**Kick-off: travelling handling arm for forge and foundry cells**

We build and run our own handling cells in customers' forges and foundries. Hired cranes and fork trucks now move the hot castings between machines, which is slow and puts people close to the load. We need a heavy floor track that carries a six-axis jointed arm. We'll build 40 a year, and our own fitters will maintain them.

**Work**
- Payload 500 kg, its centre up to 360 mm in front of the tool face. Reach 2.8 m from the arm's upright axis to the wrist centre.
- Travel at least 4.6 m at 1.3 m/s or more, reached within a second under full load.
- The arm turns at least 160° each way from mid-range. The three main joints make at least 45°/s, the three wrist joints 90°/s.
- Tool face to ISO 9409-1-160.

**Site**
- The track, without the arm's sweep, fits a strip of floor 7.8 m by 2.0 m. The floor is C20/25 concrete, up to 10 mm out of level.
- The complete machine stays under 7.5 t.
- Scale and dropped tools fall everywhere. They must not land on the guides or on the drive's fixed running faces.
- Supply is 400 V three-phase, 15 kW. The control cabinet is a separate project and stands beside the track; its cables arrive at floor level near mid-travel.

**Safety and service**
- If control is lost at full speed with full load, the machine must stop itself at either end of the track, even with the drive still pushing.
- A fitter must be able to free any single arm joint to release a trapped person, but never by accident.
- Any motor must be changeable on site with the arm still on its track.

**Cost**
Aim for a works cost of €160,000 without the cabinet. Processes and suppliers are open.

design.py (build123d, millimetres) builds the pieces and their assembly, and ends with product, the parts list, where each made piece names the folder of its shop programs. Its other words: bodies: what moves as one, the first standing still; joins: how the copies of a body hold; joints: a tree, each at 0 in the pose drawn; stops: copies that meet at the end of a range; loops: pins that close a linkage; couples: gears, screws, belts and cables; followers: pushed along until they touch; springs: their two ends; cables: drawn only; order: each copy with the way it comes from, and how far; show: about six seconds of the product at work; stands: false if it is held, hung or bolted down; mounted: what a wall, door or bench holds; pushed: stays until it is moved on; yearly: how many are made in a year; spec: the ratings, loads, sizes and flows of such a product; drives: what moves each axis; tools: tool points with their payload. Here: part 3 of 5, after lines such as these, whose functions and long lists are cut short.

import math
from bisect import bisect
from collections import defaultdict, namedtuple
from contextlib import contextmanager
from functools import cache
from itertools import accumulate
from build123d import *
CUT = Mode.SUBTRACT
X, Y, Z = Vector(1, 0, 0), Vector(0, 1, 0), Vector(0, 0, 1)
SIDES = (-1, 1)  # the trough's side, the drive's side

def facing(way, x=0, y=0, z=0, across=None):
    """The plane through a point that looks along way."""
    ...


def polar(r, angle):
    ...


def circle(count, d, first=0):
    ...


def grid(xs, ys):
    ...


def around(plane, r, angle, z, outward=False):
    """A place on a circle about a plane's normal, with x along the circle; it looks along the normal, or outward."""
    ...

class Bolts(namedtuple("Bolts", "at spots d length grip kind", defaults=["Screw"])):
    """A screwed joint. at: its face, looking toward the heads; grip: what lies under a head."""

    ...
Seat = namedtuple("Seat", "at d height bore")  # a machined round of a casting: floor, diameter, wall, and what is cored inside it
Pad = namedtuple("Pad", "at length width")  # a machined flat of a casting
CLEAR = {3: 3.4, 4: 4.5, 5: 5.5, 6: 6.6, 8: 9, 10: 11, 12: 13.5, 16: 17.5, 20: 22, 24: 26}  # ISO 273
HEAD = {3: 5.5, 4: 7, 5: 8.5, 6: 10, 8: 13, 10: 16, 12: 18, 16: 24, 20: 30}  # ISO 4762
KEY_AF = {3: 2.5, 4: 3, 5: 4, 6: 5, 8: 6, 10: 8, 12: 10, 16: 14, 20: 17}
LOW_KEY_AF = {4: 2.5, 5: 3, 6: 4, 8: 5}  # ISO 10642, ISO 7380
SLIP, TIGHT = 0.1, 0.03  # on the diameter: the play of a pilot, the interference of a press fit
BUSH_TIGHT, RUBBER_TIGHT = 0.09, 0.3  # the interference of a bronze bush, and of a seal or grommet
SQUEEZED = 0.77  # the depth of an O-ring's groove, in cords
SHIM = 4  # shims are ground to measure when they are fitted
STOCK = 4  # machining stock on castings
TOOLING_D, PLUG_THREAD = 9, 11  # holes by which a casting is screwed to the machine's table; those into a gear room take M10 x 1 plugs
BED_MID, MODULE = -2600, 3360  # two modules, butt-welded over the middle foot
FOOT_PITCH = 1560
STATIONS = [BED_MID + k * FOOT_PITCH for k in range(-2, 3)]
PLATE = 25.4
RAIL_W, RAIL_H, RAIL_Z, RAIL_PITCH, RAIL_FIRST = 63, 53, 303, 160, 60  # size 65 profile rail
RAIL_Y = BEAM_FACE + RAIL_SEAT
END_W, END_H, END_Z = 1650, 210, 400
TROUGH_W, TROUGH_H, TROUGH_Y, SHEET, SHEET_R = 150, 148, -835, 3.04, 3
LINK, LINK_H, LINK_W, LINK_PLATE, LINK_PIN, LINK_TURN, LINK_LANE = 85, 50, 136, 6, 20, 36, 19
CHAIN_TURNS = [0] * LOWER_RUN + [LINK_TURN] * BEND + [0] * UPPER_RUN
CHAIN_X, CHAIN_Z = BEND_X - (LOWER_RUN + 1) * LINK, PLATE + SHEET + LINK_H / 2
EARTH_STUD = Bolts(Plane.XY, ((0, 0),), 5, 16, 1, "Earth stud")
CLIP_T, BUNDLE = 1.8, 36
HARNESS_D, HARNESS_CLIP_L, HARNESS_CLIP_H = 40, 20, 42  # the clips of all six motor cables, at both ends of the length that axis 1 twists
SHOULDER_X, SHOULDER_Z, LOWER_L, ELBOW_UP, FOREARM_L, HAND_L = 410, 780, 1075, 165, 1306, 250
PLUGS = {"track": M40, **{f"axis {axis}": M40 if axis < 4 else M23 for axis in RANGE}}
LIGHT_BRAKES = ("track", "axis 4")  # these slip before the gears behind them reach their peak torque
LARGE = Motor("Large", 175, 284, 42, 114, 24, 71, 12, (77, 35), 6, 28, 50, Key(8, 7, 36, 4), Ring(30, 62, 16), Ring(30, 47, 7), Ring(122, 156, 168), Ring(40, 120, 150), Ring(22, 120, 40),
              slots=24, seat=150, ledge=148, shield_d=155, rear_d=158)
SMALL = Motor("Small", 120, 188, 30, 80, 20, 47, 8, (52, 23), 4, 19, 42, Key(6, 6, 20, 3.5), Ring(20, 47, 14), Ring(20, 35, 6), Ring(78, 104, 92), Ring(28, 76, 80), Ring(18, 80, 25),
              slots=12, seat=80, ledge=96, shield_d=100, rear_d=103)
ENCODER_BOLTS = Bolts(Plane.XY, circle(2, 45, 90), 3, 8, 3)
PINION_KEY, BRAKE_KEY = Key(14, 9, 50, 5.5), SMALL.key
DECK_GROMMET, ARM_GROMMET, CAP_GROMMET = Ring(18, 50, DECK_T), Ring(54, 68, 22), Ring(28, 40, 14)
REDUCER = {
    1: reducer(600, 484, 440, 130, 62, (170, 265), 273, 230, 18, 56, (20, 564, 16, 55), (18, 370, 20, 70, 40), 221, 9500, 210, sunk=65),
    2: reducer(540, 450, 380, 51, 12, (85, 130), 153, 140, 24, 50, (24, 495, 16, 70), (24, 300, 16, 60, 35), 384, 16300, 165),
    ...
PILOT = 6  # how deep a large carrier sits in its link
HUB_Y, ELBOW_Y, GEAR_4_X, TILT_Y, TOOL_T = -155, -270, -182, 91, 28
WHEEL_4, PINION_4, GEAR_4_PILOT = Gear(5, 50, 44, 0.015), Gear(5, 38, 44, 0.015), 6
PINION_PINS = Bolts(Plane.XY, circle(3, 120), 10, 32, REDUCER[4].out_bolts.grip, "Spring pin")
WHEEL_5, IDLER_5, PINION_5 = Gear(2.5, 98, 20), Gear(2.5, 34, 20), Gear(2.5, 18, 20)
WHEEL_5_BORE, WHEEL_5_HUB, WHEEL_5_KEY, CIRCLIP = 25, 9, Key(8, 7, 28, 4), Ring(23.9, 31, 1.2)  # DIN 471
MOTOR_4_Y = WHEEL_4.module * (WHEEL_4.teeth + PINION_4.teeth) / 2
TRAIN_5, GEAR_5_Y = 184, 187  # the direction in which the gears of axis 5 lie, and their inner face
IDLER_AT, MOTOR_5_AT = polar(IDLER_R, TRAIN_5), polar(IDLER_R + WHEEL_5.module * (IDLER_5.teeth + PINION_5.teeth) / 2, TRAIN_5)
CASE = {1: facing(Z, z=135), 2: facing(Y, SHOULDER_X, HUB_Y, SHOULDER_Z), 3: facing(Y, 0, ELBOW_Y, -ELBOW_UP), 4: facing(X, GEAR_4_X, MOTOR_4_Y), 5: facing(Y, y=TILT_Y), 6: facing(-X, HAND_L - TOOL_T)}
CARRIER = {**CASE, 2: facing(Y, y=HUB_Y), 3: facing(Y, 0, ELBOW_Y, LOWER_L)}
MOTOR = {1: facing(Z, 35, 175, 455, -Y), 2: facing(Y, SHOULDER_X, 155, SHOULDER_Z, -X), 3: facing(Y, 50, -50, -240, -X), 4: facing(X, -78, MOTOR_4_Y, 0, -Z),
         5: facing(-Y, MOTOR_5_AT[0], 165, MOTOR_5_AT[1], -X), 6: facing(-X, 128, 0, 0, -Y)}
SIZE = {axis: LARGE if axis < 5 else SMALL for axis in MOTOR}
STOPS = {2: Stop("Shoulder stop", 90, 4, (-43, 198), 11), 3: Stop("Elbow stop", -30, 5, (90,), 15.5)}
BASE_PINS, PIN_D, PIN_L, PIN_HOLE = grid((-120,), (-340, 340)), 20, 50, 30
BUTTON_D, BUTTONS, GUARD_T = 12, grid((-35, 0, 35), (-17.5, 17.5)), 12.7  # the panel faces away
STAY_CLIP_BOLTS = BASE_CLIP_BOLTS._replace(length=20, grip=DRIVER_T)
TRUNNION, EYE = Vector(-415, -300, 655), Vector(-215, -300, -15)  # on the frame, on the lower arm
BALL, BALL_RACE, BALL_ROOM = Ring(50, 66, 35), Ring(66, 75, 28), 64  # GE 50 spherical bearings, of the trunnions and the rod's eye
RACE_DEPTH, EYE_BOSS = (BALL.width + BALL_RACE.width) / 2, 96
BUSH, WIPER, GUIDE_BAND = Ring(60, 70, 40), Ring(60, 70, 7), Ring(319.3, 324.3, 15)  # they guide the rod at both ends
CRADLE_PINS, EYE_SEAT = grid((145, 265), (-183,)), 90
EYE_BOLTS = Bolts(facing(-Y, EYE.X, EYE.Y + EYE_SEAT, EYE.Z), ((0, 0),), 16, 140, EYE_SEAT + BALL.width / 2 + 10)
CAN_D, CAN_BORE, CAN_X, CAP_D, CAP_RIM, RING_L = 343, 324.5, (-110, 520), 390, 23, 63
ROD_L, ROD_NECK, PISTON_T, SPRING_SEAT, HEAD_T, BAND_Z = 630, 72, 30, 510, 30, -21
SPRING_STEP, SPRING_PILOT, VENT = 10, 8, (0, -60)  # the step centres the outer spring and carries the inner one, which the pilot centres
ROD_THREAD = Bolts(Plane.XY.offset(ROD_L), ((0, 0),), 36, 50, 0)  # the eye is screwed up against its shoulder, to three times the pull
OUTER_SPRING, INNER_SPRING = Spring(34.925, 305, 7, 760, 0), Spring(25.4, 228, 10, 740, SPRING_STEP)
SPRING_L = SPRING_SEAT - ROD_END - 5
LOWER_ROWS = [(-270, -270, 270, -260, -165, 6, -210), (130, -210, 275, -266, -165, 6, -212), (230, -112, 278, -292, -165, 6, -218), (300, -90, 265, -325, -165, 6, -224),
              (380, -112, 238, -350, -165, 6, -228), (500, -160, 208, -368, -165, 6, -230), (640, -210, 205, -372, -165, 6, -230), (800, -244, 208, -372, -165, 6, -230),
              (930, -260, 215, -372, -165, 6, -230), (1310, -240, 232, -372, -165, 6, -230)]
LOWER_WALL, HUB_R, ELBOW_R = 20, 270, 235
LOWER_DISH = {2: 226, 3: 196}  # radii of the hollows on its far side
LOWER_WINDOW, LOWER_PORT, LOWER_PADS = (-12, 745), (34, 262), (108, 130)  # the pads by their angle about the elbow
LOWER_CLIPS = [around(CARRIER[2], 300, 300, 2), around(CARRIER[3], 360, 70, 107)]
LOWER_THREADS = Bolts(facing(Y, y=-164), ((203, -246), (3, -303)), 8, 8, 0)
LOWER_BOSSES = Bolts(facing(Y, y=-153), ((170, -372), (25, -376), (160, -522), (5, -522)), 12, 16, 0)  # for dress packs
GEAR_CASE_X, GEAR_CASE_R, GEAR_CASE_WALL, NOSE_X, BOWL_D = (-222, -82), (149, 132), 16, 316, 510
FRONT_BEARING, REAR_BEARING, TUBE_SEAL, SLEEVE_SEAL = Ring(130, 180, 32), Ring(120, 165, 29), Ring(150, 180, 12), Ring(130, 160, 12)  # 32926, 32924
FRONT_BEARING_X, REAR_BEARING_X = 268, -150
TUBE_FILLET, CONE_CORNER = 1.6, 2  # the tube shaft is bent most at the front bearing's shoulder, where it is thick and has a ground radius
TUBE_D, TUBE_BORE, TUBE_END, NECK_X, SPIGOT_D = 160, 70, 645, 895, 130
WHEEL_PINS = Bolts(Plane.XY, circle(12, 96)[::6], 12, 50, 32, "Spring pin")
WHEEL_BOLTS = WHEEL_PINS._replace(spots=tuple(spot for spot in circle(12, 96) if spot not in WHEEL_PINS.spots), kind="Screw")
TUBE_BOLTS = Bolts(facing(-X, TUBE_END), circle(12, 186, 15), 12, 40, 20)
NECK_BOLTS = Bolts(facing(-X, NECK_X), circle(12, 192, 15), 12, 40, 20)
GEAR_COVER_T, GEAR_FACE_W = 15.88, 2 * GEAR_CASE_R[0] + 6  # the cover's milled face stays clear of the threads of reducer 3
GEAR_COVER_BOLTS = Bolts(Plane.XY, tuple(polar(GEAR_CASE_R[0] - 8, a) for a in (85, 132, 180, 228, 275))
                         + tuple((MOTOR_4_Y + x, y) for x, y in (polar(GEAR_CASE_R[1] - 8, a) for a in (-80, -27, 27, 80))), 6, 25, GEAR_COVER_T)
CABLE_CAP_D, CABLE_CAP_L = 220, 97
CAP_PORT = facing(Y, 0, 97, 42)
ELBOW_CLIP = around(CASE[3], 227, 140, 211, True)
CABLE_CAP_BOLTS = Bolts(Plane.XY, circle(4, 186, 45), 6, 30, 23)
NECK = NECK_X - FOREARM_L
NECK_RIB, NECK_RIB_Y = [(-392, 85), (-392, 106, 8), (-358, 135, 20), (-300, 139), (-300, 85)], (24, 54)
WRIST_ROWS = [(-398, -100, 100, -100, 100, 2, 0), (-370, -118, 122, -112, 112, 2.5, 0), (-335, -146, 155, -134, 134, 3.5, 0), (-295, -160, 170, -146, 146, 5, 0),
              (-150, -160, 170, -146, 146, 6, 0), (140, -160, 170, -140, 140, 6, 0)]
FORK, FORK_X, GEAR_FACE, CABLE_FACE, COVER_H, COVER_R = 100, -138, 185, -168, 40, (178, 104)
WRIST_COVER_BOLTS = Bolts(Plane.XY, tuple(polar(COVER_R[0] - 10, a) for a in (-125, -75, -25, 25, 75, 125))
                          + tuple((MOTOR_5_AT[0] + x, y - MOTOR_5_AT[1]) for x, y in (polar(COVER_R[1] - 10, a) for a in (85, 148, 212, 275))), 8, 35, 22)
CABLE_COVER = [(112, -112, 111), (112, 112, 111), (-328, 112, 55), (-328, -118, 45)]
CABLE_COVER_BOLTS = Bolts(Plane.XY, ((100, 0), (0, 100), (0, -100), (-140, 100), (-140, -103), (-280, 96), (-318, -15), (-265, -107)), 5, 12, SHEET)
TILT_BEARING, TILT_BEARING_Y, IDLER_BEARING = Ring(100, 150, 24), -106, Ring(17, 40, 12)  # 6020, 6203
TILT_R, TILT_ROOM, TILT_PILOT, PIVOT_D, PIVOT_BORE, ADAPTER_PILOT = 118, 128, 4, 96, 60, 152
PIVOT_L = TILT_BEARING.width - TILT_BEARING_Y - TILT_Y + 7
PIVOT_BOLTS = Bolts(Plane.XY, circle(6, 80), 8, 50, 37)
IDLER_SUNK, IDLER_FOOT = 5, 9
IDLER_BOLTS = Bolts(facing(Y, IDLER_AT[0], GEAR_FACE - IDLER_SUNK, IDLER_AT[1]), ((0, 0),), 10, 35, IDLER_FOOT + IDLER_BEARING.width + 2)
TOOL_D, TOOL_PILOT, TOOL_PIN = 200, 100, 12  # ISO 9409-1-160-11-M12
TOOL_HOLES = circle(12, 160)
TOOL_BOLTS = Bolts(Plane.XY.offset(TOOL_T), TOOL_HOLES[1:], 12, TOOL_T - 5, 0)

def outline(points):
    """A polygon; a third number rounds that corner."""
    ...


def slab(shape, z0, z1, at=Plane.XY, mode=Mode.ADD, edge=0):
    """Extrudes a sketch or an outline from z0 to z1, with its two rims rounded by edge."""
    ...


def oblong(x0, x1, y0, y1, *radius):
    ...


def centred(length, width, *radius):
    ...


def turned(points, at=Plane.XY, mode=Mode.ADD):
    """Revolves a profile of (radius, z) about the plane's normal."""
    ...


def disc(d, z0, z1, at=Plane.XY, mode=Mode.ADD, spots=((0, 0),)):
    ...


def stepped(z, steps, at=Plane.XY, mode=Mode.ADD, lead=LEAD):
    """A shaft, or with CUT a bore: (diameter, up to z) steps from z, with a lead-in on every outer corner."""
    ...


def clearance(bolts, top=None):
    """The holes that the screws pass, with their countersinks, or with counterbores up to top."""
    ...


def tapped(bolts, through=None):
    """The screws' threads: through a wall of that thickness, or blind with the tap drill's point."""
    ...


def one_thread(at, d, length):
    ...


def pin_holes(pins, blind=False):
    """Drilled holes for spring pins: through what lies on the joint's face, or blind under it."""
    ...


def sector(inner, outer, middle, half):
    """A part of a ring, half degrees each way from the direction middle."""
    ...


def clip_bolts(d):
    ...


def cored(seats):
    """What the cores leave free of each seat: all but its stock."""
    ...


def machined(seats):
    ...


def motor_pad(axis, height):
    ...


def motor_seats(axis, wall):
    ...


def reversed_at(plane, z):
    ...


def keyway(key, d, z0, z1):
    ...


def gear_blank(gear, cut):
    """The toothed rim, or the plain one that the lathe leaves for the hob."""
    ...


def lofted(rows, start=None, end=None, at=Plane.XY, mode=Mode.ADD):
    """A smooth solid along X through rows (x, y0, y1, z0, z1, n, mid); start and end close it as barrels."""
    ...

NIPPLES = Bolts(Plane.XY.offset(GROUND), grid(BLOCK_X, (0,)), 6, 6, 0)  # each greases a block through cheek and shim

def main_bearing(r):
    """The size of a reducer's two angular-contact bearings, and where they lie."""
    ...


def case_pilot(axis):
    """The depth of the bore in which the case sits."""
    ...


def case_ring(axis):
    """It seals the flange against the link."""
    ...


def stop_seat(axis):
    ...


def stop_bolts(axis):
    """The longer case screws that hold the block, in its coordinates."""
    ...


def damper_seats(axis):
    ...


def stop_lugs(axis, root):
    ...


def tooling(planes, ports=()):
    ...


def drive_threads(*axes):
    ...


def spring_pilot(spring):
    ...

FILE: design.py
@cache
def make_balancer_piston():
    top = 5 + SPRING_STEP + SPRING_PILOT
    with BuildPart() as piston:
        stepped(5 - PISTON_T, [(CAN_BORE - 1.5, 5), (spring_pilot(OUTER_SPRING), top - SPRING_PILOT), (spring_pilot(INNER_SPRING), top)])
        stepped(5 - PISTON_T, [(CLEAR[24], 0), (BUSH.bore, top)], mode=CUT)
        turned(oblong(GUIDE_BAND.bore / 2, CAN_D, BAND_Z - 0.1, BAND_Z + GUIDE_BAND.width + 0.1), mode=CUT)
        disc(8, 5 - PISTON_T, top, mode=CUT, spots=[VENT])
    return piston.part


@cache
def make_spring(spring):
    with BuildPart() as coil:
        with BuildSketch():
            Circle(spring.d / 2)
            Circle(spring.d / 2 - spring.wire, mode=CUT)
        extrude(amount=SPRING_L - 2 * spring.step)
    return coil.part


@cache
def make_rod_eye():
    """Its bore lies along x, and its threaded shank points to -z."""
    with BuildPart() as eye:
        stepped(-15, [(112, 15)], Plane.YZ, lead=3)
        turned([(0, -ROD_NECK), (30, -ROD_NECK), (30, -58), (14.5, -50), (14.5, -45), (0, -45)])
        stepped(-ROD_NECK - ROD_THREAD.length, [(ROD_THREAD.d, 4 - ROD_NECK)], lead=2)
        Sphere(BALL.d / 2 + 0.03, mode=CUT)
    return eye.part


@cache
def make_ball_race():
    with BuildPart() as race:
        stepped(-BALL_RACE.width / 2, [(BALL_RACE.d, BALL_RACE.width / 2)], Plane.YZ, lead=0.5)
        Sphere(BALL.d / 2 + 0.03, rotation=(0, 90, 0), mode=CUT)
    return race.part


@cache
def make_ball():
    with BuildPart() as ball:
        Sphere(BALL.d / 2, rotation=(0, 90, 0))
        Box(BALL.width, 100, 100, mode=Mode.INTERSECT)
        disc(BALL.bore, -50, 50, Plane.YZ, CUT)
    return ball.part


@cache
def make_eye_pin():
    with BuildPart() as pin:
        stepped(0.5, [(BALL.bore - 0.02, EYE_BOLTS.grip - 10), (60, EYE_BOLTS.grip)])
        Hole(CLEAR[EYE_BOLTS.d] / 2)
    return pin.part


# ======== Lower arm

SCREW_FACE = {axis: math.hypot(*REDUCER[axis].out_bolts.spots[0]) + 15 for axis in (2, 3)}  # radii of the faces under the carriers' screws
LOWER_SEATS = [
    *[seat for axis in (2, 3) for seat in (
        Seat(CARRIER[axis].offset(PILOT), REDUCER[axis].carrier + 44, STOCK, REDUCER[axis].carrier - 12),
        Seat(CARRIER[axis], REDUCER[axis].carrier, PILOT, 220),
        Seat(reversed_at(CARRIER[axis], -REDUCER[axis].out_bolts.grip), 2 * SCREW_FACE[axis], STOCK, 230))],
    Seat(EYE_BOLTS.at.offset(EYE_SEAT - BALL.width / 2), EYE_BOSS + 6, STOCK, 30),
    Seat(EYE_BOLTS.at, BALL.bore, EYE_SEAT - BALL.width / 2, 0),
]
LOWER_TOOLING = [facing(Y, x, 0, z) for x, z in grid((-60, 60), (0, LOWER_L))]


@cache
def lower_arm_casting():
    along, w, step = Plane((0, 0, 0), Z, Y), LOWER_WALL, REDUCER[3].d + 20
    with BuildPart() as room:
        lofted([(z, a + 1.3 * w, b - w, c + w, d - w, n - 1, mid - 5) for z, a, b, c, d, n, mid in [*LOWER_ROWS[1:-1], (985, *LOWER_ROWS[-2][1:])]], at=along)
        for axis in (2, 3):
            disc(2 * (LOWER_DISH[axis] + w), -400, 300, CARRIER[axis], CUT)
        disc(step + 2 * w, -10 - w, 300, CARRIER[3], CUT)
    with BuildPart() as arm:
        lofted(LOWER_ROWS, (HUB_R, "z"), (ELBOW_R, "z"), along)
        slab([(-400, LOWER_L - 60), (-step / 2, LOWER_L - 60), (0, LOWER_L - 100), (step / 2, LOWER_L - 150), (400, LOWER_L - 150), (400, 1400), (-400, 1400)], 100, 4 - ELBOW_Y, Plane.XZ, CUT)
        disc(step, -4, 300, CARRIER[3], CUT)
        for axis in (2, 3):
            r, floor = SCREW_FACE[axis], STOCK - REDUCER[axis].out_bolts.grip
            disc(REDUCER[axis].carrier + 40, -30, PILOT + STOCK, CARRIER[axis])
            turned([(0, floor + 6), (115, floor + 6), (115, floor - 2 * STOCK), (r - 7, floor - 2 * STOCK), (r - 1, floor + 2 - STOCK), (LOWER_DISH[axis], floor + 2 - STOCK, 16),
                    (LOWER_DISH[axis], -150), (0, -150)], CARRIER[axis], CUT)
        disc(EYE_BOSS, -26, EYE_SEAT - BALL.width / 2 + STOCK, EYE_BOLTS.at)  # the balancer's 64 kN stretch its mouth with 110 N/mm2
        slab(sector(188, 254, math.degrees(math.atan2(-EYE.Z, EYE.X)), 26), -109, -22, CARRIER[2], edge=5)  # it ties the boss into the hub's rim
        stop_lugs(2, -50)
        stop_lugs(3, -20)
        add(room.part.solids().sort_by(SortBy.VOLUME)[-1], mode=CUT)
        disc(36, -42, 0, LOWER_BOSSES.at, spots=LOWER_BOSSES.spots[:2])
        slab(oblong(-12, 177, -536, -508, 10), -42, 0, LOWER_BOSSES.at)
        disc(16, -20, 0, LOWER_THREADS.at, spots=LOWER_THREADS.spots)
        for clip in LOWER_CLIPS:
            disc(28, -20, 0, clip, spots=clip_bolts(BUNDLE).spots)
        with BuildSketch(Plane.XZ.offset(140)):
            with Locations(LOWER_WINDOW):
                SlotOverall(170, 84, rotation=-8)
            with Locations(LOWER_PORT):
                Circle(ARM_GROMMET.d / 2)
        extrude(amount=62, mode=CUT)
        for angle in LOWER_PADS:
            slab(centred(56, 60, 6), -30, 0, around(CARRIER[3], 292, angle, 116))
        cored(LOWER_SEATS)
    return arm.part


def lower_arm_threads():
    return [EYE_BOLTS, LOWER_BOSSES, LOWER_THREADS, *map(clip_bolts(BUNDLE).on, LOWER_CLIPS)]


@cache
def make_lower_arm():
    with BuildPart() as arm:
        add(lower_arm_casting())
        machined(LOWER_SEATS)
        for axis in (2, 3):
            clearance(REDUCER[axis].out_bolts.on(CARRIER[axis]))
        for bolts in lower_arm_threads():
            tapped(bolts)
        tooling(LOWER_TOOLING)
    return arm.part


# ======== Arm housing and forearm

GEAR_COVER = facing(-X, GEAR_CASE_X[0])
BOWL_FACE, GEAR_4_FACE = reversed_at(CASE[3], REDUCER[3].flange[1]), reversed_at(CASE[4], REDUCER[4].flange[1])

HOUSING_SEATS = [
    Seat(BOWL_FACE, BOWL_D + 2, STOCK, 376),
    Seat(BOWL_FACE.offset(-case_pilot(3)), REDUCER[3].body, case_pilot(3), 376),
    *motor_seats(3, 52),
    Pad(facing(-X, GEAR_CASE_X[0], 92), 528, GEAR_FACE_W),
    Seat(GEAR_4_FACE, REDUCER[4].d + 4, STOCK, 170),
    Seat(GEAR_4_FACE.offset(-6), REDUCER[4].body, 6, 150),
    Seat(facing(-X, REAR_BEARING_X), 204, STOCK, 150),
    Seat(facing(-X, REAR_BEARING_X + REAR_BEARING.width), REAR_BEARING.d - TIGHT, REAR_BEARING.width, 150),
    Seat(facing(X, NOSE_X), 216, STOCK, 170),
    Seat(facing(X, FRONT_BEARING_X), FRONT_BEARING.d - TIGHT, NOSE_X - FRONT_BEARING_X, 164),
    *motor_seats(4, 25),
]
HOUSING_PORTS = [*(facing(Y, x, -56, z) for x, z in ((-105, -215), (-62, -305), (160, -195))), *(facing(X, GEAR_CASE_X[1], y, z) for y, z in grid((75, 120), (-106, 106)))]
REDUCER_4_PORTS = [facing(Z * side, -97, MOTOR_4_Y, side * GEAR_CASE_R[1]) for side in SIDES]  # to drain and to fill the room of reducer 4
REDUCER_4_WAY = GEAR_CASE_R[1] - LARGE.spigot / 2 + 3


def gear_case(inset=0):
    """Two rounds, about the tube and about motor 4, and the tangents between them."""
    big, small = (r - inset for r in GEAR_CASE_R)
    angle = math.degrees(math.acos((big - small) / MOTOR_4_Y))
    (a, b), (c, d) = polar(big, angle), polar(small, angle)
    with BuildSketch() as shape:
        with BuildLine():
            ThreePointArc((a, b), (-big, 0), (a, -b))
            Line((a, -b), (MOTOR_4_Y + c, -d))
            ThreePointArc((MOTOR_4_Y + c, -d), (MOTOR_4_Y + small, 0), (MOTOR_4_Y + c, d))
            Line((MOTOR_4_Y + c, d), (a, b))
        make_face()
    return shape.sketch


@cache
def arm_housing_casting():
    elbow, face, (rear, front) = facing(Y, z=-ELBOW_UP), BOWL_FACE.origin.Y - STOCK, GEAR_CASE_X
    with BuildPart() as housing:
        turned([(0, face), (BOWL_D / 2, face), (BOWL_D / 2, -100, 16), (226, -84, 10), (218, -18, 10), (196, -18, 8), (186, -56, 10), (0, -56)], elbow)
        slab(centred(LARGE.side + 26, LARGE.side + 26, 24), -6, 60, MOTOR[3], CUT)
        disc(120, -6, 60, MOTOR[3], CUT, [(-82, -84)])
        turned([(0, rear + 20), (120, rear + 20), (120, 150, 200), (106, 245, 20), (106, NOSE_X + STOCK), (0, NOSE_X + STOCK)], Plane.YZ)
        slab([(120, -40, 12), (292, -40, 12), (274, -120, 60), (236, -200, 12), (165, -140, 12)], -20, 28, Plane.XZ, edge=10)  # web under the nose
        slab(gear_case(), rear - 20, front, Plane.YZ, edge=12)
        slab(oblong(-180, 370, -GEAR_FACE_W / 2 - 1, 160), -300, rear - STOCK, Plane.YZ, CUT)
        slab([(-128, -90), (-216, -90), (-216, -228, 14), (-148, -238, 14)], -272, -242, Plane.XZ)  # harness lug
        disc(38, 130, 196, spots=[(-192, 0)])  # lifting boss
        disc(22, -20, 0, ELBOW_CLIP, spots=clip_bolts(BUNDLE).spots)
        motor_pad(3, 20)
        motor_pad(4, 20)
        slab(gear_case(GEAR_CASE_WALL), rear - 10, GEAR_4_FACE.origin.X - STOCK, Plane.YZ, CUT)
        slab([(-136, 30), (-80, 30), (-80, -112), (-136, -40), (-142, 0)], -172, front - 20, Plane.YZ)  # parts the two gear rooms
        disc(212, rear, REAR_BEARING_X - STOCK, Plane.YZ, CUT)
        disc(200, REAR_BEARING_X - STOCK, front, Plane.YZ)
        turned([(0, rear), (74, rear), (74, 150), (80, 200), (80, NOSE_X + 10), (0, NOSE_X + 10)], Plane.YZ, CUT)
        turned([(0, face), (189, face), (189, -125, 8), (168, -98, 14), (0, -98)], elbow, CUT)
        cored(HOUSING_SEATS)
    return housing.part


LUG_THREAD = one_thread(facing(Y, -172, 272, -182), 16, 30)


def housing_threads():
    return [*drive_threads(3, 4), GEAR_COVER_BOLTS.on(GEAR_COVER), one_thread(facing(Z, -192, 0, 196), 16, 24), clip_bolts(BUNDLE).on(ELBOW_CLIP)]


@cache
def make_arm_housing():
    with BuildPart() as housing:
        add(arm_housing_casting())
        machined(HOUSING_SEATS)
        for bolts in housing_threads():
            tapped(bolts)
        tapped(LUG_THREAD, LUG_THREAD.length)
        for port in REDUCER_4_PORTS:
            disc(TOOLING_D, -REDUCER_4_WAY, 0, port, CUT)
            disc(10, -PLUG_THREAD, 2, port, CUT)
        tooling(HOUSING_PORTS, HOUSING_PORTS)
    return housing.part


@cache
def make_gear_cover():
    with BuildPart() as cover:
        extrude(gear_case(), GEAR_COVER_T)
        machined([Seat(Plane.XY, SLEEVE_SEAL.d, GEAR_COVER_T, SLEEVE_SEAL.d)])
        clearance(GEAR_COVER_BOLTS)
        tapped(CABLE_CAP_BOLTS.on(Plane.XY.offset(GEAR_COVER_T)))
    return cover.part


CABLE_CAP_SEATS = [Seat(facing(-Z), CABLE_CAP_D + 4, STOCK, 160)]


@cache
def cable_cap_casting():
    r = CABLE_CAP_D / 2
    with BuildPart() as cap:
        turned([(r - 8, -STOCK), (r, -STOCK), (r - 2, CABLE_CAP_L, 26), (0, CABLE_CAP_L), (0, CABLE_CAP_L - 8), (r - 10, CABLE_CAP_L - 8, 18)])
        disc(22, -STOCK, CABLE_CAP_L - 7, spots=CABLE_CAP_BOLTS.spots)
        disc(CAP_GROMMET.d, -17, 23, CAP_PORT, CUT)  # the cables come in from below
    return cap.part


@cache
def make_cable_cap():
    with BuildPart() as cap:
        add(cable_cap_casting())
        machined(CABLE_CAP_SEATS)
        clearance(CABLE_CAP_BOLTS, CABLE_CAP_L)
    return cap.part


TUBE_REAR = REAR_BEARING_X + 5
TUBE_JOURNALS = [(REAR_BEARING.bore + 0.05, -110), (FRONT_BEARING.bore - 4, FRONT_BEARING_X - 2), (FRONT_BEARING.bore + 0.05, FRONT_BEARING_X + FRONT_BEARING.width), (TUBE_SEAL.bore, NOSE_X + 4)]


@cache
def tube_shaft_casting():
    r, s = TUBE_D / 2, STOCK
    with BuildPart() as tube:
        turned([(TUBE_BORE / 2, TUBE_REAR - s), (60 + s, TUBE_REAR - s), (63 + s, -115), (65 + s, 262), (65 + s, 296), (75 + s, 296), (75 + s, NOSE_X), (95, NOSE_X), (95, 334, 6), (r, 388, 80),
                (r, TUBE_END - 20, 3), (108, TUBE_END - 20, 3), (108, TUBE_END + s), (SPIGOT_D / 2 + s, TUBE_END + s), (SPIGOT_D / 2 + s, TUBE_END + 5 + s), (54, TUBE_END + 5 + s),
                (56, 400), (TUBE_BORE / 2, 320), (TUBE_BORE / 2, 260), (44, 200), (44, -70), (TUBE_BORE / 2, -100)], Plane.YZ)
        slab(oblong(385, 545, -36, 36, 28), -90, -64, Plane.XZ, edge=4)  # name pad
    return tube.part


@cache
def make_tube_shaft():
    d, shoulder = TUBE_JOURNALS[2]
    with BuildPart() as tube:
        stepped(TUBE_REAR, [*TUBE_JOURNALS, (240, TUBE_END), (SPIGOT_D - SLIP, TUBE_END + 5)], Plane.YZ)
        turned([(0, shoulder - 3), (d / 2, shoulder - 3), (d / 2, shoulder, TUBE_FILLET), (d / 2 + 3, shoulder), (0, shoulder + 3)], Plane.YZ)
        add(tube_shaft_casting(), mode=Mode.INTERSECT)
        tapped(WHEEL_BOLTS.on(facing(-X, TUBE_REAR)))
        pin_holes(WHEEL_PINS.on(facing(-X, TUBE_REAR)), blind=True)
        clearance(TUBE_BOLTS)
    return tube.part


@cache
def extender_casting():
    a, b, s = TUBE_END, NECK_X, STOCK
    with BuildPart() as extender:
        turned([(58, a - s), (104, a - s), (104, a + 38, 8), (83, a + 44, 6), (83, b - 20, 3), (112, b - 20, 3), (112, b + s), (SPIGOT_D / 2 + s, b + s), (SPIGOT_D / 2 + s, b + 5 + s),
                (54, b + 5 + s), (54, b - 15), (64, b - 45), (64, a + 50), (58, a + 20)], Plane.YZ)
    return extender.part


@cache
def make_extender():
    with BuildPart() as extender:
        stepped(TUBE_END, [(240, NECK_X), (SPIGOT_D - SLIP, NECK_X + 5)], Plane.YZ)
        add(extender_casting(), mode=Mode.INTERSECT)
        machined([Seat(facing(-X, TUBE_END + 6), SPIGOT_D, 6, 0)])
        tapped(TUBE_BOLTS)
        clearance(NECK_BOLTS)
    return extender.part


WHEEL_4_AT = facing(-X, GEAR_4_X + GEAR_4_PILOT)
WHEEL_4_HUB = GEAR_4_X + GEAR_4_PILOT - TUBE_REAR  # where its pilot meets the tube's end
WHEEL_4_END = GEAR_4_X + GEAR_4_PILOT - GEAR_CASE_X[0] + GEAR_COVER_T + 2


@cache
def make_axis_4_wheel(cut=True):
    """Its hub sets the taper bearings through a shim, and its sleeve runs in the cover's seal."""
    with BuildPart() as wheel:
        gear_blank(WHEEL_4, cut)
        stepped(WHEEL_4_HUB, [(REAR_BEARING.bore - SLIP, WHEEL_4_HUB + 5 + SHIM), (134, 2), (SLEEVE_SEAL.bore, WHEEL_4_END)])
        stepped(WHEEL_4_HUB, [(TUBE_BORE, WHEEL_4_HUB + WHEEL_BOLTS.grip), (116, WHEEL_4_END)], mode=CUT)
        clearance(WHEEL_BOLTS.on(Plane.XY.offset(WHEEL_4_HUB)))
        pin_holes(WHEEL_PINS.on(Plane.XY.offset(WHEEL_4_HUB)))
    return wheel.part


@cache
def make_bearing_shim():
    with BuildPart() as shim:
        disc(134, 0, SHIM)
        Hole(REAR_BEARING.bore / 2 + 0.2)
    return shim.part


@cache
def make_axis_4_pinion(cut=True):
    with BuildPart() as pinion:
        gear_blank(PINION_4, cut)
        stepped(0, [(REDUCER[4].carrier, GEAR_4_PILOT), (60, GEAR_4_PILOT + REDUCER[4].out_bolts.grip), (148, PINION_4.width)], mode=CUT)
        clearance(REDUCER[4].out_bolts._replace(at=Plane.XY.offset(GEAR_4_PILOT)))
        pin_holes(PINION_PINS.on(Plane.XY.offset(GEAR_4_PILOT)))
    return pinion.part


# ======== Wrist

WRIST_COVER, CABLE_LID = facing(Y, y=GEAR_FACE), facing(-Y, y=CABLE_FACE)
LEDGE_5 = TILT_Y + REDUCER[5].flange[0]
WRIST_SEATS = [
    Pad(facing(Y, -78, GEAR_FACE), 520, 364),
    Seat(facing(Y, y=LEDGE_5), REDUCER[5].d + 2, GEAR_FACE - LEDGE_5, 230),
    Seat(facing(Y, y=FORK), REDUCER[5].body, LEDGE_5 - FORK, REDUCER[5].body),
    Seat(IDLER_BOLTS.at, 24, IDLER_SUNK, 0),
    Pad(facing(-Y, -108, CABLE_FACE, -3), 444, 234),
    Seat(facing(-Y, y=TILT_BEARING_Y - TILT_BEARING.width), 168, STOCK, 136),
    Seat(facing(-Y, y=TILT_BEARING_Y + 0.5), TILT_BEARING.d, TILT_BEARING.width + 0.5, 136),  # the ring floats; the reducer locates the hand
    *motor_seats(5, GEAR_FACE - MOTOR[5].origin.Y),
    Seat(facing(-X, NECK), 228, STOCK, 116),
    Seat(facing(-X, NECK + 6), SPIGOT_D, 6, 104),
]
WRIST_TOOLING = [facing(Y, x, 0, z) for x, z in (polar(160, a) for a in (-50, -10, 10, 50))]


def keyhole(big, small, blend):
    """The wrist cover's outline: rounds about axis 5 and about its motor."""
    with BuildSketch() as shape:
        Circle(big)
        with Locations((MOTOR_5_AT[0] / 2, -MOTOR_5_AT[1] / 2)):
            SlotCenterToCenter(math.hypot(*MOTOR_5_AT), 2 * small, rotation=-TRAIN_5)
        fillet([v for v in shape.vertices() if v.X < 0 and abs(math.hypot(v.X, v.Y) - big) < 0.01], blend)
    return shape.sketch


@cache
def wrist_housing_casting():
    x, z = MOTOR_5_AT
    with BuildPart() as housing:
        lofted(WRIST_ROWS, end=(140, "y"))
        turned([(0, NECK - STOCK), (112, NECK - STOCK), (112, NECK + 36, 8), (0, NECK + 36)], Plane.YZ)
        for side, up in grid(SIDES, SIDES):
            slab([(along, up * height, *r) for along, height, *r in NECK_RIB], *sorted(side * y for y in NECK_RIB_Y), Plane.XZ, edge=5)
        slab(keyhole(*COVER_R, 40), FORK - 3, GEAR_FACE + 30, facing(Y), edge=16)
        slab(centred(900, 600), STOCK, 60, WRIST_COVER, CUT)
        slab(CABLE_COVER, -50, STOCK, CABLE_LID)
        slab(oblong(FORK_X, 300, -FORK, FORK, 18), -250, 250, mode=CUT)
        slab(oblong(x - 79, x + 79, z - 81, z + 85, 14), -170, 200, Plane.XZ, CUT)  # motor 5 comes in from the cable side
        slab(oblong(x - 76, x + 74, -118, 118, 40), -125, 112, Plane.XZ, CUT, edge=25)
        turned([(0, NECK - 10), (52, NECK - 10), (52, NECK + 25), (88, NECK + 50, 10), (112, x - 90, 20), (112, x - 60), (0, x - 60)], Plane.YZ, CUT)
        with BuildSketch(Plane.XZ.offset(TILT_BEARING.width - TILT_BEARING_Y + STOCK)):  # cable way
            Circle(86)
            Rectangle(180, 110, align=(Align.MAX, Align.CENTER))
        extrude(amount=60, mode=CUT)
        disc(136, 0, 150, Plane.XZ, CUT)
        motor_pad(5, 10)
        cored(WRIST_SEATS)
    return housing.part


def wrist_threads():
    return [REDUCER[5].case_bolts.on(CASE[5]), WRIST_COVER_BOLTS.on(WRIST_COVER), CABLE_COVER_BOLTS.on(CABLE_LID), NECK_BOLTS.on(facing(Z, -FOREARM_L))]


@cache
def make_wrist_housing():
    with BuildPart() as housing:
        add(wrist_housing_casting())
        machined(WRIST_SEATS)
        for bolts in wrist_threads():
            tapped(bolts)
        tapped(IDLER_BOLTS, 20)
        tapped(SMALL.mount.on(MOTOR[5]), GEAR_FACE - MOTOR[5].origin.Y)
        tooling(WRIST_TOOLING)
    return housing.part


WRIST_COVER_SEATS = [Pad(facing(-Z, -78), 520, 364)]


@cache
def wrist_cover_casting():
    with BuildPart() as cover:
        slab(keyhole(*COVER_R, 40), -STOCK, COVER_H)
        fillet(cover.edges().group_by(Axis.Z)[-1], 5)
        slab(keyhole(COVER_R[0] - 28, COVER_R[1] - 28, 60), -20, COVER_H - 10, mode=CUT, edge=6)
        disc(26, WRIST_COVER_BOLTS.grip, COVER_H, mode=CUT, spots=WRIST_COVER_BOLTS.spots)
        turned([(0, COVER_H - 1.5), (82, COVER_H - 1.5), (85, COVER_H), (0, COVER_H)], mode=CUT)
    return cover.part


@cache
def make_wrist_cover():
    with BuildPart() as cover:
        add(wrist_cover_casting())
        machined(WRIST_COVER_SEATS)
        clearance(WRIST_COVER_BOLTS)
    return cover.part


@cache
def make_cable_cover():
    with BuildPart() as cover:
        extrude(outline(CABLE_COVER), SHEET)
        clearance(CABLE_COVER_BOLTS)
    return cover.part


@cache
def make_keyed_gear(gear, cut=True):
    """The pinion of axis 5, and its wheel, whose press fit alone holds three times the peak torque."""
    bore, key, hub = (WHEEL_5_BORE, WHEEL_5_KEY, WHEEL_5_HUB) if gear == WHEEL_5 else (SMALL.shaft, SMALL.key, 0)
    with BuildPart() as part:
        gear_blank(gear, cut)
        if hub:
            stepped(-hub, [(56, 1)])
        stepped(-hub, [(bore, gear.width)], mode=CUT, lead=0.5)
        keyway(key, bore, -hub, gear.width)
    return part.part


@cache
def make_axis_5_idler(cut=True):
    with BuildPart() as idler:
        gear_blank(IDLER_5, cut)
        stepped(0, [(IDLER_BEARING.d - 5, 2), (IDLER_BEARING.d - 0.02, IDLER_5.width)], mode=CUT, lead=0.5)
    return idler.part


@cache
def make_idler_pin():
    with BuildPart() as pin:
        stepped(0, [(24 - 0.02, IDLER_FOOT), (IDLER_BEARING.bore + 0.01, IDLER_FOOT + IDLER_BEARING.width)], lead=0.5)
        Hole(5.25)
    return pin.part


HAND_FACE = facing(X, MOTOR[6].origin.X + TILT_PILOT)
TILT_SEATS = [
    Seat(HAND_FACE, REDUCER[6].d + 4, STOCK, 110),
    Seat(HAND_FACE.offset(-TILT_PILOT - 1), ADAPTER_PILOT, TILT_PILOT + 1, 120),
    Seat(CASE[5].offset(TILT_PILOT + 1), 2 * TILT_R - 8, STOCK, 186),
    Seat(CASE[5], REDUCER[5].carrier, TILT_PILOT + 1, 130),
    Seat(facing(-Y, y=-TILT_Y - TILT_PILOT - 1), 134, STOCK, 82),
    Seat(facing(-Y, y=-TILT_Y), PIVOT_D, TILT_PILOT + 1, PIVOT_BORE),
]
ADAPTER_T = CASE[6].origin.X - REDUCER[6].flange[1] - MOTOR[6].origin.X
HAND_BOLTS = REDUCER[6].case_bolts._replace(at=HAND_FACE, grip=REDUCER[6].case_bolts.grip + ADAPTER_T - TILT_PILOT)
HAND_PINS = Bolts(HAND_FACE, circle(2, 168, 90), 8, 55, HAND_BOLTS.grip, "Spring pin")


@cache
def tilt_housing_casting():
    side = TILT_Y + TILT_PILOT + 1 + STOCK
    with BuildPart() as housing:
        turned([(0, -side), (64, -side), (64, -88), (TILT_R, -88, 26), (TILT_R, 88, 4), (TILT_R - 7, 88), (TILT_R - 7, side), (0, side)], facing(Y))
        turned([(0, 20), (84, 20), (REDUCER[6].d / 2, 70), (REDUCER[6].d / 2, HAND_FACE.origin.X + STOCK), (0, HAND_FACE.origin.X + STOCK)], Plane.YZ)
        slab(centred(TILT_ROOM, TILT_ROOM, 16), -74, 150, Plane.YZ, CUT)
        turned([(0, -60), (TILT_R - 20, -60, 12), (TILT_R - 20, 60, 12), (0, 60)], facing(Y), CUT)
        disc(PIVOT_BORE, 0, 120, Plane.XZ, CUT)
        cored(TILT_SEATS)
    return housing.part


def tilt_threads():
    return [REDUCER[5].out_bolts.on(CARRIER[5]), PIVOT_BOLTS.on(facing(-Y, y=-TILT_Y)), HAND_BOLTS]


@cache
def make_tilt_housing():
    with BuildPart() as housing:
        add(tilt_housing_casting())
        machined(TILT_SEATS)
        for bolts in tilt_threads():
            tapped(bolts)
        pin_holes(HAND_PINS, blind=True)
    return housing.part


@cache
def make_tilt_pivot():
    with BuildPart() as pivot:
        stepped(0, [(PIVOT_D - SLIP, 10), (TILT_BEARING.bore + 0.02, PIVOT_L - 7), (112, PIVOT_L)])
        stepped(0, [(PIVOT_BORE, PIVOT_L)], mode=CUT)
        clearance(PIVOT_BOLTS, PIVOT_L)
    return pivot.part


@cache
def make_axis_6_adapter():
    """Motor 6 is screwed to its face at z = 0, and reducer 6 sits in the other."""
    with BuildPart() as adapter:
        stepped(-ADAPTER_T, [(REDUCER[6].d, -TILT_PILOT), (ADAPTER_PILOT - SLIP / 2, 0)])
        stepped(-ADAPTER_T, [(REDUCER[6].body, 6 - ADAPTER_T), (SMALL.spigot, 0)], mode=CUT)
        tapped(SMALL.mount)
        clearance(HAND_BOLTS._replace(at=facing(-Z)))
        pin_holes(HAND_PINS._replace(at=facing(-Z)))
    return adapter.part


@cache
def make_tool_flange():
    with BuildPart() as flange:
        stepped(-4, [(136, 5), (TOOL_D, TOOL_T)])
        stepped(-4, [(REDUCER[6].carrier, 0), (40, REDUCER[6].out_bolts.grip), (TOOL_PILOT, TOOL_T)], mode=CUT)
        clearance(REDUCER[6].out_bolts._replace(at=Plane.XY))
        tapped(TOOL_BOLTS, TOOL_BOLTS.length)
        disc(TOOL_PIN, 5, TOOL_T, mode=CUT, spots=TOOL_HOLES[:1])  # for the tool's dowel
    return flange.part


# ======== Standard parts

def hexagon(across, z0, z1, mode=Mode.ADD):
    slab(list(circle(6, across / math.cos(math.pi / 6))), z0, z1, mode=mode)


@cache
def make_screw(d, length):
    with BuildPart() as screw:  # ISO 4762
        turned([(0, -length), (d / 2 - 0.5, -length), (d / 2, 0.5 - length), (d / 2, 0), (HEAD[d] / 2, 0), (HEAD[d] / 2, 0.9 * d), (HEAD[d] / 2 - 0.1 * d, d), (0, d)])
        hexagon(KEY_AF[d], 0.45 * d, d, CUT)
    return screw.part


@cache
def make_countersunk_screw(d, length):
    with BuildPart() as screw:  # ISO 10642
        turned([(0, -length), (d / 2, -length), (d / 2, -0.62 * d), (1.12 * d, 0), (0, 0)])
        hexagon(LOW_KEY_AF[d], -0.45 * d, 0, CUT)
    return screw.part


@cache
def make_button_screw(d, length):
    with BuildPart() as screw:  # ISO 7380
        turned([(0, -length), (d / 2, -length), (d / 2, 0), (0.875 * d, 0), (0.875 * d, 0.12 * d), (0.42 * d, 0.55 * d), (0, 0.55 * d)])
        hexagon(LOW_KEY_AF[d], 0.15 * d, d, CUT)
    return screw.part


@cache
def make_bolt(d, length):
    with BuildPart() as bolt:  # ISO 4017
        stepped(-length, [(d, 1)], lead=0.6)
        hexagon(1.5 * d, 0, 0.625 * d)
    return bolt.part


@cache
def make_nut(d, height):
    with BuildPart() as nut:
        hexagon(1.5 * d, 0, height)
        Hole(d / 2)
    return nut.part


@cache
def make_lock_nut():
    with BuildPart() as nut:  # ISO 7040 M5
        hexagon(8, 0, 4.7)
        disc(7.5, 4.7, 6.2)
        Hole(2.5)
    return nut.part


@cache
def make_clinch_stud():
    with BuildPart() as stud:
        disc(EARTH_STUD.d, 0, EARTH_STUD.length)
    return stud.part


@cache
def make_cable_clip(d):
    """The cable runs along x."""
    with BuildPart() as clip:
        slab(oblong(-7, 7, 0, d / 2 + 17), 0, CLIP_T)
        disc(d + 3.6, -7.5, 7.5, facing(X, z=d / 2 + 2))
        disc(d, -8, 8, facing(X, z=d / 2 + 2), CUT)
        clearance(clip_bolts(d))
    return clip.part


@cache
def make_harness_clip():
    """It stands on its tapped boss, and the cables run along x."""
    r, middle = HARNESS_D / 2, facing(X, z=HARNESS_CLIP_H)
    with BuildPart() as clip:
        hexagon(13, 0, HARNESS_CLIP_H - r)
        disc(HARNESS_D + 10, -HARNESS_CLIP_L / 2, HARNESS_CLIP_L / 2, middle)
        slab(centred(HARNESS_D + 40, 6), -HARNESS_CLIP_L / 2, HARNESS_CLIP_L / 2, middle)
        disc(10, HARNESS_CLIP_H - 8, HARNESS_CLIP_H + 8, spots=grid((0,), (-r - 12, r + 12)))
        disc(HARNESS_D, -HARNESS_CLIP_L, HARNESS_CLIP_L, middle, CUT)
        tapped(STAY_CLIP_BOLTS, STAY_CLIP_BOLTS.depth)
    return clip.part


@cache
def make_o_ring(bore, cord):
    with BuildPart() as ring:
        Torus((bore + cord) / 2, cord / 2)
    return ring.part


@cache
def make_washer(bore, d, thickness):
    with BuildPart() as washer:
        disc(d, 0, thickness)
        Hole(bore / 2)
    return washer.part


@cache
def make_stud(d, length, key=0):
    with BuildPart() as stud:
        stepped(-length, [(d, 0)], lead=0.6)
        if key:
            hexagon(key, -key, 0, CUT)
    return stud.part


@cache
def make_dowel():
    with BuildPart() as dowel:
        stepped(0, [(PIN_D, PIN_L)], lead=2)
    return dowel.part


@cache
def make_key(key):
    """It lies along z from 0, on the keyway's floor at x = 0."""
    with BuildPart() as part:
        with BuildSketch(facing(X, z=key.length / 2)):
            SlotOverall(key.length, key.width, rotation=90)
        extrude(amount=key.height)
    return part.part


@cache
def make_bearing(ring, outer, taper=0, corner=0.5):
    """One ring of a bearing; the outer one holds the balls. A taper bearing's cone is widest at z = 0."""
    split = ring.bore / 2 + (0.25 if taper else 0.16) * (ring.d - ring.bore) + 0.02 * outer
    r, edge = (ring.d / 2, -0.5) if outer else (ring.bore / 2, 0.5)
    w = ring.width
    race = [] if taper else [(split, 0.75 * w), (split - 0.1 * w, w / 2), (split, 0.25 * w)]
    with BuildPart() as part:
        turned([(split + taper, 0), (r + math.copysign(corner, edge), 0), (r, corner), (r, w - 0.5), (r + edge, w), (split - taper, w), *race])
    return part.part


@cache
def make_seal(ring):
    r, out, w = ring.bore / 2 - (0.4 + ring.bore / 800), (ring.d + RUBBER_TIGHT) / 2, ring.width  # the shaft stretches the lip
    with BuildPart() as seal:
        turned([(r + 2, 0), (out, 0), (out, w), (out - 1.5, w), (out - 1.5, 1.5), (r + 3.2, 1.5), (r + 2.5, w - 1), (r, w - 1), (r, w - 2)])
    return seal.part


@cache
def make_push_button():
    with BuildPart() as button:
        stepped(-20, [(BUTTON_D, 0), (BUTTON_D + 2, 2), (BUTTON_D - 3, 5)], lead=0.3)
    return button.part


@cache
def make_key_switch():
    with BuildPart() as switch:
        stepped(-20, [(BUTTON_D, 0), (BUTTON_D + 4, 3)], lead=0.3)
        slab(centred(1.5, 6), -10, 3, mode=CUT)
    return switch.part


@cache
def make_grease_nipple():
    with BuildPart() as nipple:  # DIN 71412 A
        stepped(-NIPPLES.length, [(NIPPLES.d, 1)], lead=0.5)
        hexagon(7, 0, 3)
        turned([(0, 3), (2.9, 3), (2.4, 6), (3.25, 7.5), (2, 10), (0, 10)])
    return nipple.part


@cache
def make_spring_pin(d, length):
    with BuildPart() as pin:  # ISO 8752
        stepped(-length, [(d, 0)])
        Hole(0.3 * d)
        slab(oblong(0, d, -0.5, 0.5), -length, 0, mode=CUT)
    return pin.part


@cache
def make_circlip():
    with BuildPart() as clip:
        add(make_washer(*CIRCLIP))
        slab(oblong(-CIRCLIP.d, 0, -1.5, 1.5), 0, CIRCLIP.width, mode=CUT)
    return clip.part


# ======== Assembly: where each copy goes, on which body, and in which order
# Socket screws are class 12.9, bolts and studs 8.8. They go in with threadlocker, which also seals those that run into a gear room.
# Gear cover, wrist cover and motor joints are laid in flange sealant. Axes 1 to 4 are filled with oil through their plugs; axes 5 and 6 are packed with grease.

places, bodies, joins, joints, couples, stages = defaultdict(list), defaultdict(list), [], [], [], [[]]
WORLD = Location()


def world(*frames):
    place = WORLD
    for frame in frames:
        place = place * (frame.location if isinstance(frame, Plane) else frame)
    return place


def copy(piece, body, *frames):
    places[piece].append(world(*frames))
    bodies[body].append(f"{piece}-{len(places[piece])}")
    return bodies[body][-1]


def put(copies, way=None, travel=0, aside=None, **held):
    """One step of the order; aside: where they come from before that. A word such as press or weld names what the first copy is joined to."""
    copies = [copies] if isinstance(copies, str) else copies
    route = {} if way is None else {"path": [list(way * travel), list(aside)]} if aside else {"from": list(way), "travel": travel}
    stages[-1].append({"put": copies, **route})
    joins.extend([copies[0], other, how] for how, others in held.items() for other in ([others] if isinstance(others, str) else others))
    return copies[0] if len(copies) == 1 else copies


def fit(piece, body, place, travel, **held):
    """A copy that comes in along its own z: from +z, or from -z if travel is negative."""
    return put(copy(piece, body, place), Plane(world(place)).z_dir * math.copysign(1, travel), abs(travel), **held)


@contextmanager
def group(name, way=None, travel=0, path=None):
    stages.append([])
    yield
    steps = stages.pop()
    stages[-1] += [{"group": name, "steps": steps}, {"put": [f"@{name}"], **({"path": path} if path else {"from": list(way), "travel": travel})}]


def screws(bolts, body, *frames, aside=None):
    """The screws of a joint, once in each of the frames."""
    heads = [world(frame, plane) for frame in frames for plane in bolts.planes(bolts.grip)]
    put([copy(f"{bolts.kind} M{bolts.d}x{bolts.length:g}", body, head) for head in heads], Plane(heads[0]).z_dir, bolts.length + 25, aside)


def screws_in_turn(bolts, body, frame):
    """Screws that stand round a waist come in along their own axes, one after the other."""
    for spot in bolts.spots:
        screws(bolts._replace(spots=(spot,)), body, frame)


def spring_pins(pins, body, frame, into):
    tops = [world(frame, plane) for plane in pins.planes(pins.grip)]
    names = [copy(f"{pins.kind} {pins.d}x{pins.length}", body, top) for top in tops]
    joins.extend([name, into, "press"] for name in names)
    return put(names, Plane(tops[0]).z_dir, pins.length + 25)


def clinch(bolts, sheet, body, frame):
    """Studs, pressed into the sheet from behind."""
    feet = [world(frame, plane) for plane in bolts.planes(-SHEET)]
    names = [copy(bolts.kind, body, foot) for foot in feet]
    put(names, -Plane(feet[0]).z_dir, 18)
    joins.extend([name, sheet, "press"] for name in names)


def lock_nuts(bolts, body, frame):
    seats = [world(frame, plane) for plane in bolts.planes(bolts.grip)]
    put([copy("Lock nut M5", body, seat) for seat in seats], Plane(seats[0]).z_dir, 15)


def earth(sheet, body, frame):
    clinch(EARTH_STUD, sheet, body, frame)
    fit("Earth lug", body, frame, 20)
    lock_nuts(EARTH_STUD, body, frame)


def clip_on(d, body, *frames, aside=None):
    put([copy(f"Cable clip {d}", body, frame) for frame in frames], Plane(world(frames[0])).z_dir, 50, aside)
    screws(clip_bolts(d), body, *frames, aside=aside)


def in_groove(ring, frame):
    return world(frame, ring.at.offset(-SQUEEZED * ring.cord / 2))


def hinge(name, on, moves, place, **more):
    joints.append({"name": name, "type": "hinge", "on": on, "moves": moves, "at": list(world(place).position), "axis": list(Plane(world(place)).z_dir), **more})


def couple(follows, drive, ratio, *between, **more):
    couples.append({"follows": follows, "drive": drive, "ratio": ratio, "between": list(between), **more})


def bearing(piece, place, shaft, housing):
    """The two rings, each on the body of the copy that it sits on."""
    body = lambda name: next(b for b, names in bodies.items() if name in names)
    return [copy(f"{piece} inner ring", body(shaft), place), copy(f"{piece} outer ring", body(housing), place)]


def meshing(gear, other, other_angle, toward):
    """The angle of a gear whose teeth fall between those of another; toward: the direction from that one to it."""
    return toward + 180 + (180 - (other_angle - toward) * other.teeth) / gear.teeth


Servo = namedtuple("Servo", "stator rotor shaft gear socket socket_at body")
servos = {}


def build_motor(name, m, body, place, gear=None, angle=0):
    """A servo motor on the bench, with the gear on its shaft: a piece and its place there."""
    rotor, spun, back, size = f"{name} rotor", place * Rot(0, 0, angle), Plane(place).z_dir, f"{m.name} motor"
    at = lambda z: place * Pos(0, 0, z)
    flange = put(copy(f"{size} flange", body, place))
    fit(f"{size} seal", body, world(place, facing(-Z, z=m.flange - m.bearing.width - 1)), -40, press=flange)  # its lip faces the oil
    with group(rotor, back, 100):
        shaft = put(copy(f"{size} shaft", rotor, spun))
        magnets = fit(f"{size} rotor", rotor, at(m.rotor_z), -250, press=shaft)
        put(bearing(f"{size} bearing", at(m.flange - m.bearing.width), shaft, flange), -back, 100, press=shaft)
        put(bearing(f"{size} bearing", at(m.shield_z), shaft, flange), back, 110, press=shaft)
        put(copy("Key 6x20", rotor, spun * Pos(m.brake.bore / 2 - BRAKE_KEY.sunk, 0, m.brake_z + 1.5)), Plane(spun).x_dir, 20)
    put(copy(f"Key {m.key.width}x{m.key.length}", rotor, spun * Pos(m.shaft / 2 - m.key.sunk, 0, 2 - m.shaft_l)), Plane(spun).x_dir, 20)
    gear = gear and put(copy(gear[0], rotor, spun, gear[1]), -back, 60, press=shaft)  # while the shaft's rear end is bare and stands on the anvil
    with group(f"{name} stator", back, 300):
        housing = put(copy(f"{size} housing", body, place))
        stator = fit(f"{size} stator", body, at(m.stator_z), -190, glue=housing)
    screws(m.ties, body, place)
    fit(f"{size} wave spring", body, at(m.shield_z + m.bearing.width), 110)
    fit(f"{size} shield", body, at(m.brake_z), 130)
    for bolts in m.shield_bolts(m.brake_z):
        screws(bolts, body, place)
    brake = "Light brake" if name in LIGHT_BRAKES else f"{size} brake"
    put([copy(f"{brake} disc", rotor, spun * Pos(0, 0, m.brake_z)), copy(brake, body, at(m.brake_z))], back, 110, press=shaft)
    screws(m.brake_bolts, body, at(m.brake_z))
    put([copy("Encoder hub", rotor, at(m.encoder_z)), copy("Encoder", body, at(m.encoder_z))], back, 60, press=shaft)
    screws(ENCODER_BOLTS, body, at(m.encoder_z))
    fit(f"{size} lid", body, at(m.length), 20)
    screws(m.lid, body, place)
    ports = [world(place, m.socket), *(world(at(m.length), port) for port in m.lid_ports)]
    socket_at, *spare = ports[::-1] if name == "axis 5" else ports  # the lid of motor 5 faces the cable cover
    socket = fit(f"{PLUGS[name].name} socket", body, socket_at, 20)
    for port in spare:
        fit("Blanking plug", body, port, 20)
    fit(f"{size} O-ring", body, in_groove(m.o_ring, place), 60)
    hinge(rotor, body, rotor, place)
    servos[name] = Servo(stator, magnets, shaft, gear, socket, socket_at, body)


def oil_plugs(ports, body, frame):
    for port in ports:
        fit("Oil plug", body, world(frame, port), 420)


def plug_in(name, travel=12):
    fit(f"{PLUGS[name].name} plug", servos[name].body, servos[name].socket_at, travel)

def mount_motor(axis, body, frame, gear=None, angle=0):
    place = world(frame, MOTOR[axis])
    with group(f"motor {axis}", Plane(place).z_dir, 420):
        build_motor(f"axis {axis}", SIZE[axis], body, place, gear or (f"Reducer {axis} input gear", WORLD), angle)
    screws(SIZE[axis].mount, body, place)


def mount_reducer(axis, body, frame, out_body, out_place, way=-1):
    r, place, name = REDUCER[axis], world(frame, CASE[axis]), f"Reducer {axis}"
    unit = [copy(f"{name} case", body, place), copy(f"{name} carrier", out_body, out_place), copy(f"{name} seal", body, place, Pos(0, 0, r.start))]
    unit += [copy(f"{name} main bearing", body, place, Pos(0, 0, z)) for z in main_bearing(r)[1]]
    unit.append(copy(f"{name} O-ring", body, in_groove(case_ring(axis), place)))
    if axis == 5:
        unit.append(copy(f"{name} input gear", "axis 5 wheel", place))
    put(unit, Plane(place).z_dir * way, 160)


def screw_down_with_stop(axis, body, frame):
    """A reducer's case screws, some of which hold the stop block."""
    case, ring = world(frame, CASE[axis]), REDUCER[axis].case_bolts
    seat, under = world(case, stop_seat(axis)), [plane.origin for plane in stop_bolts(axis).on(stop_seat(axis)).planes()]
    free = tuple(spot for spot, head in zip(ring.spots, ring.planes(ring.grip)) if head.origin not in under)
    screws(ring._replace(spots=free), body, case)
    with group(f"stop {axis}", Plane(seat).z_dir, 100):
        put(copy(STOPS[axis].piece, body, seat))
        for end in damper_seats(axis):
            fit("Damper", body, world(seat, end), 20)
    screws(stop_bolts(axis), body, seat)


# ---- Bed
MODULES = (BED_MID - MODULE, BED_MID)
FEET = {(x, side): Pos(x, 0, 0) * Rot(0, 0, 90 - 90 * side) for x in STATIONS for side in SIDES}
ENDS = {end: facing(X * end, BED_MID + end * MODULE, 0, END_Z, Y * end) for end in SIDES}
RAILS = {side: facing(Y * side, 0, side * RAIL_Y, RAIL_Z) for side in SIDES}
FEED_TROUGH = Pos(BED_MID - FOOT_PITCH / 2, TROUGH_Y, PLATE)
CHAIN = list(accumulate(CHAIN_TURNS, lambda link, turn: link * Pos(LINK, 0, 0) * Rot(0, -turn, 0), initial=Pos(CHAIN_X, TROUGH_Y, CHAIN_Z)))


def rail_seat(side, x=BED_MID):
    return facing(Y * side, x, side * RAIL_Y, RAIL_Z, -X * side)
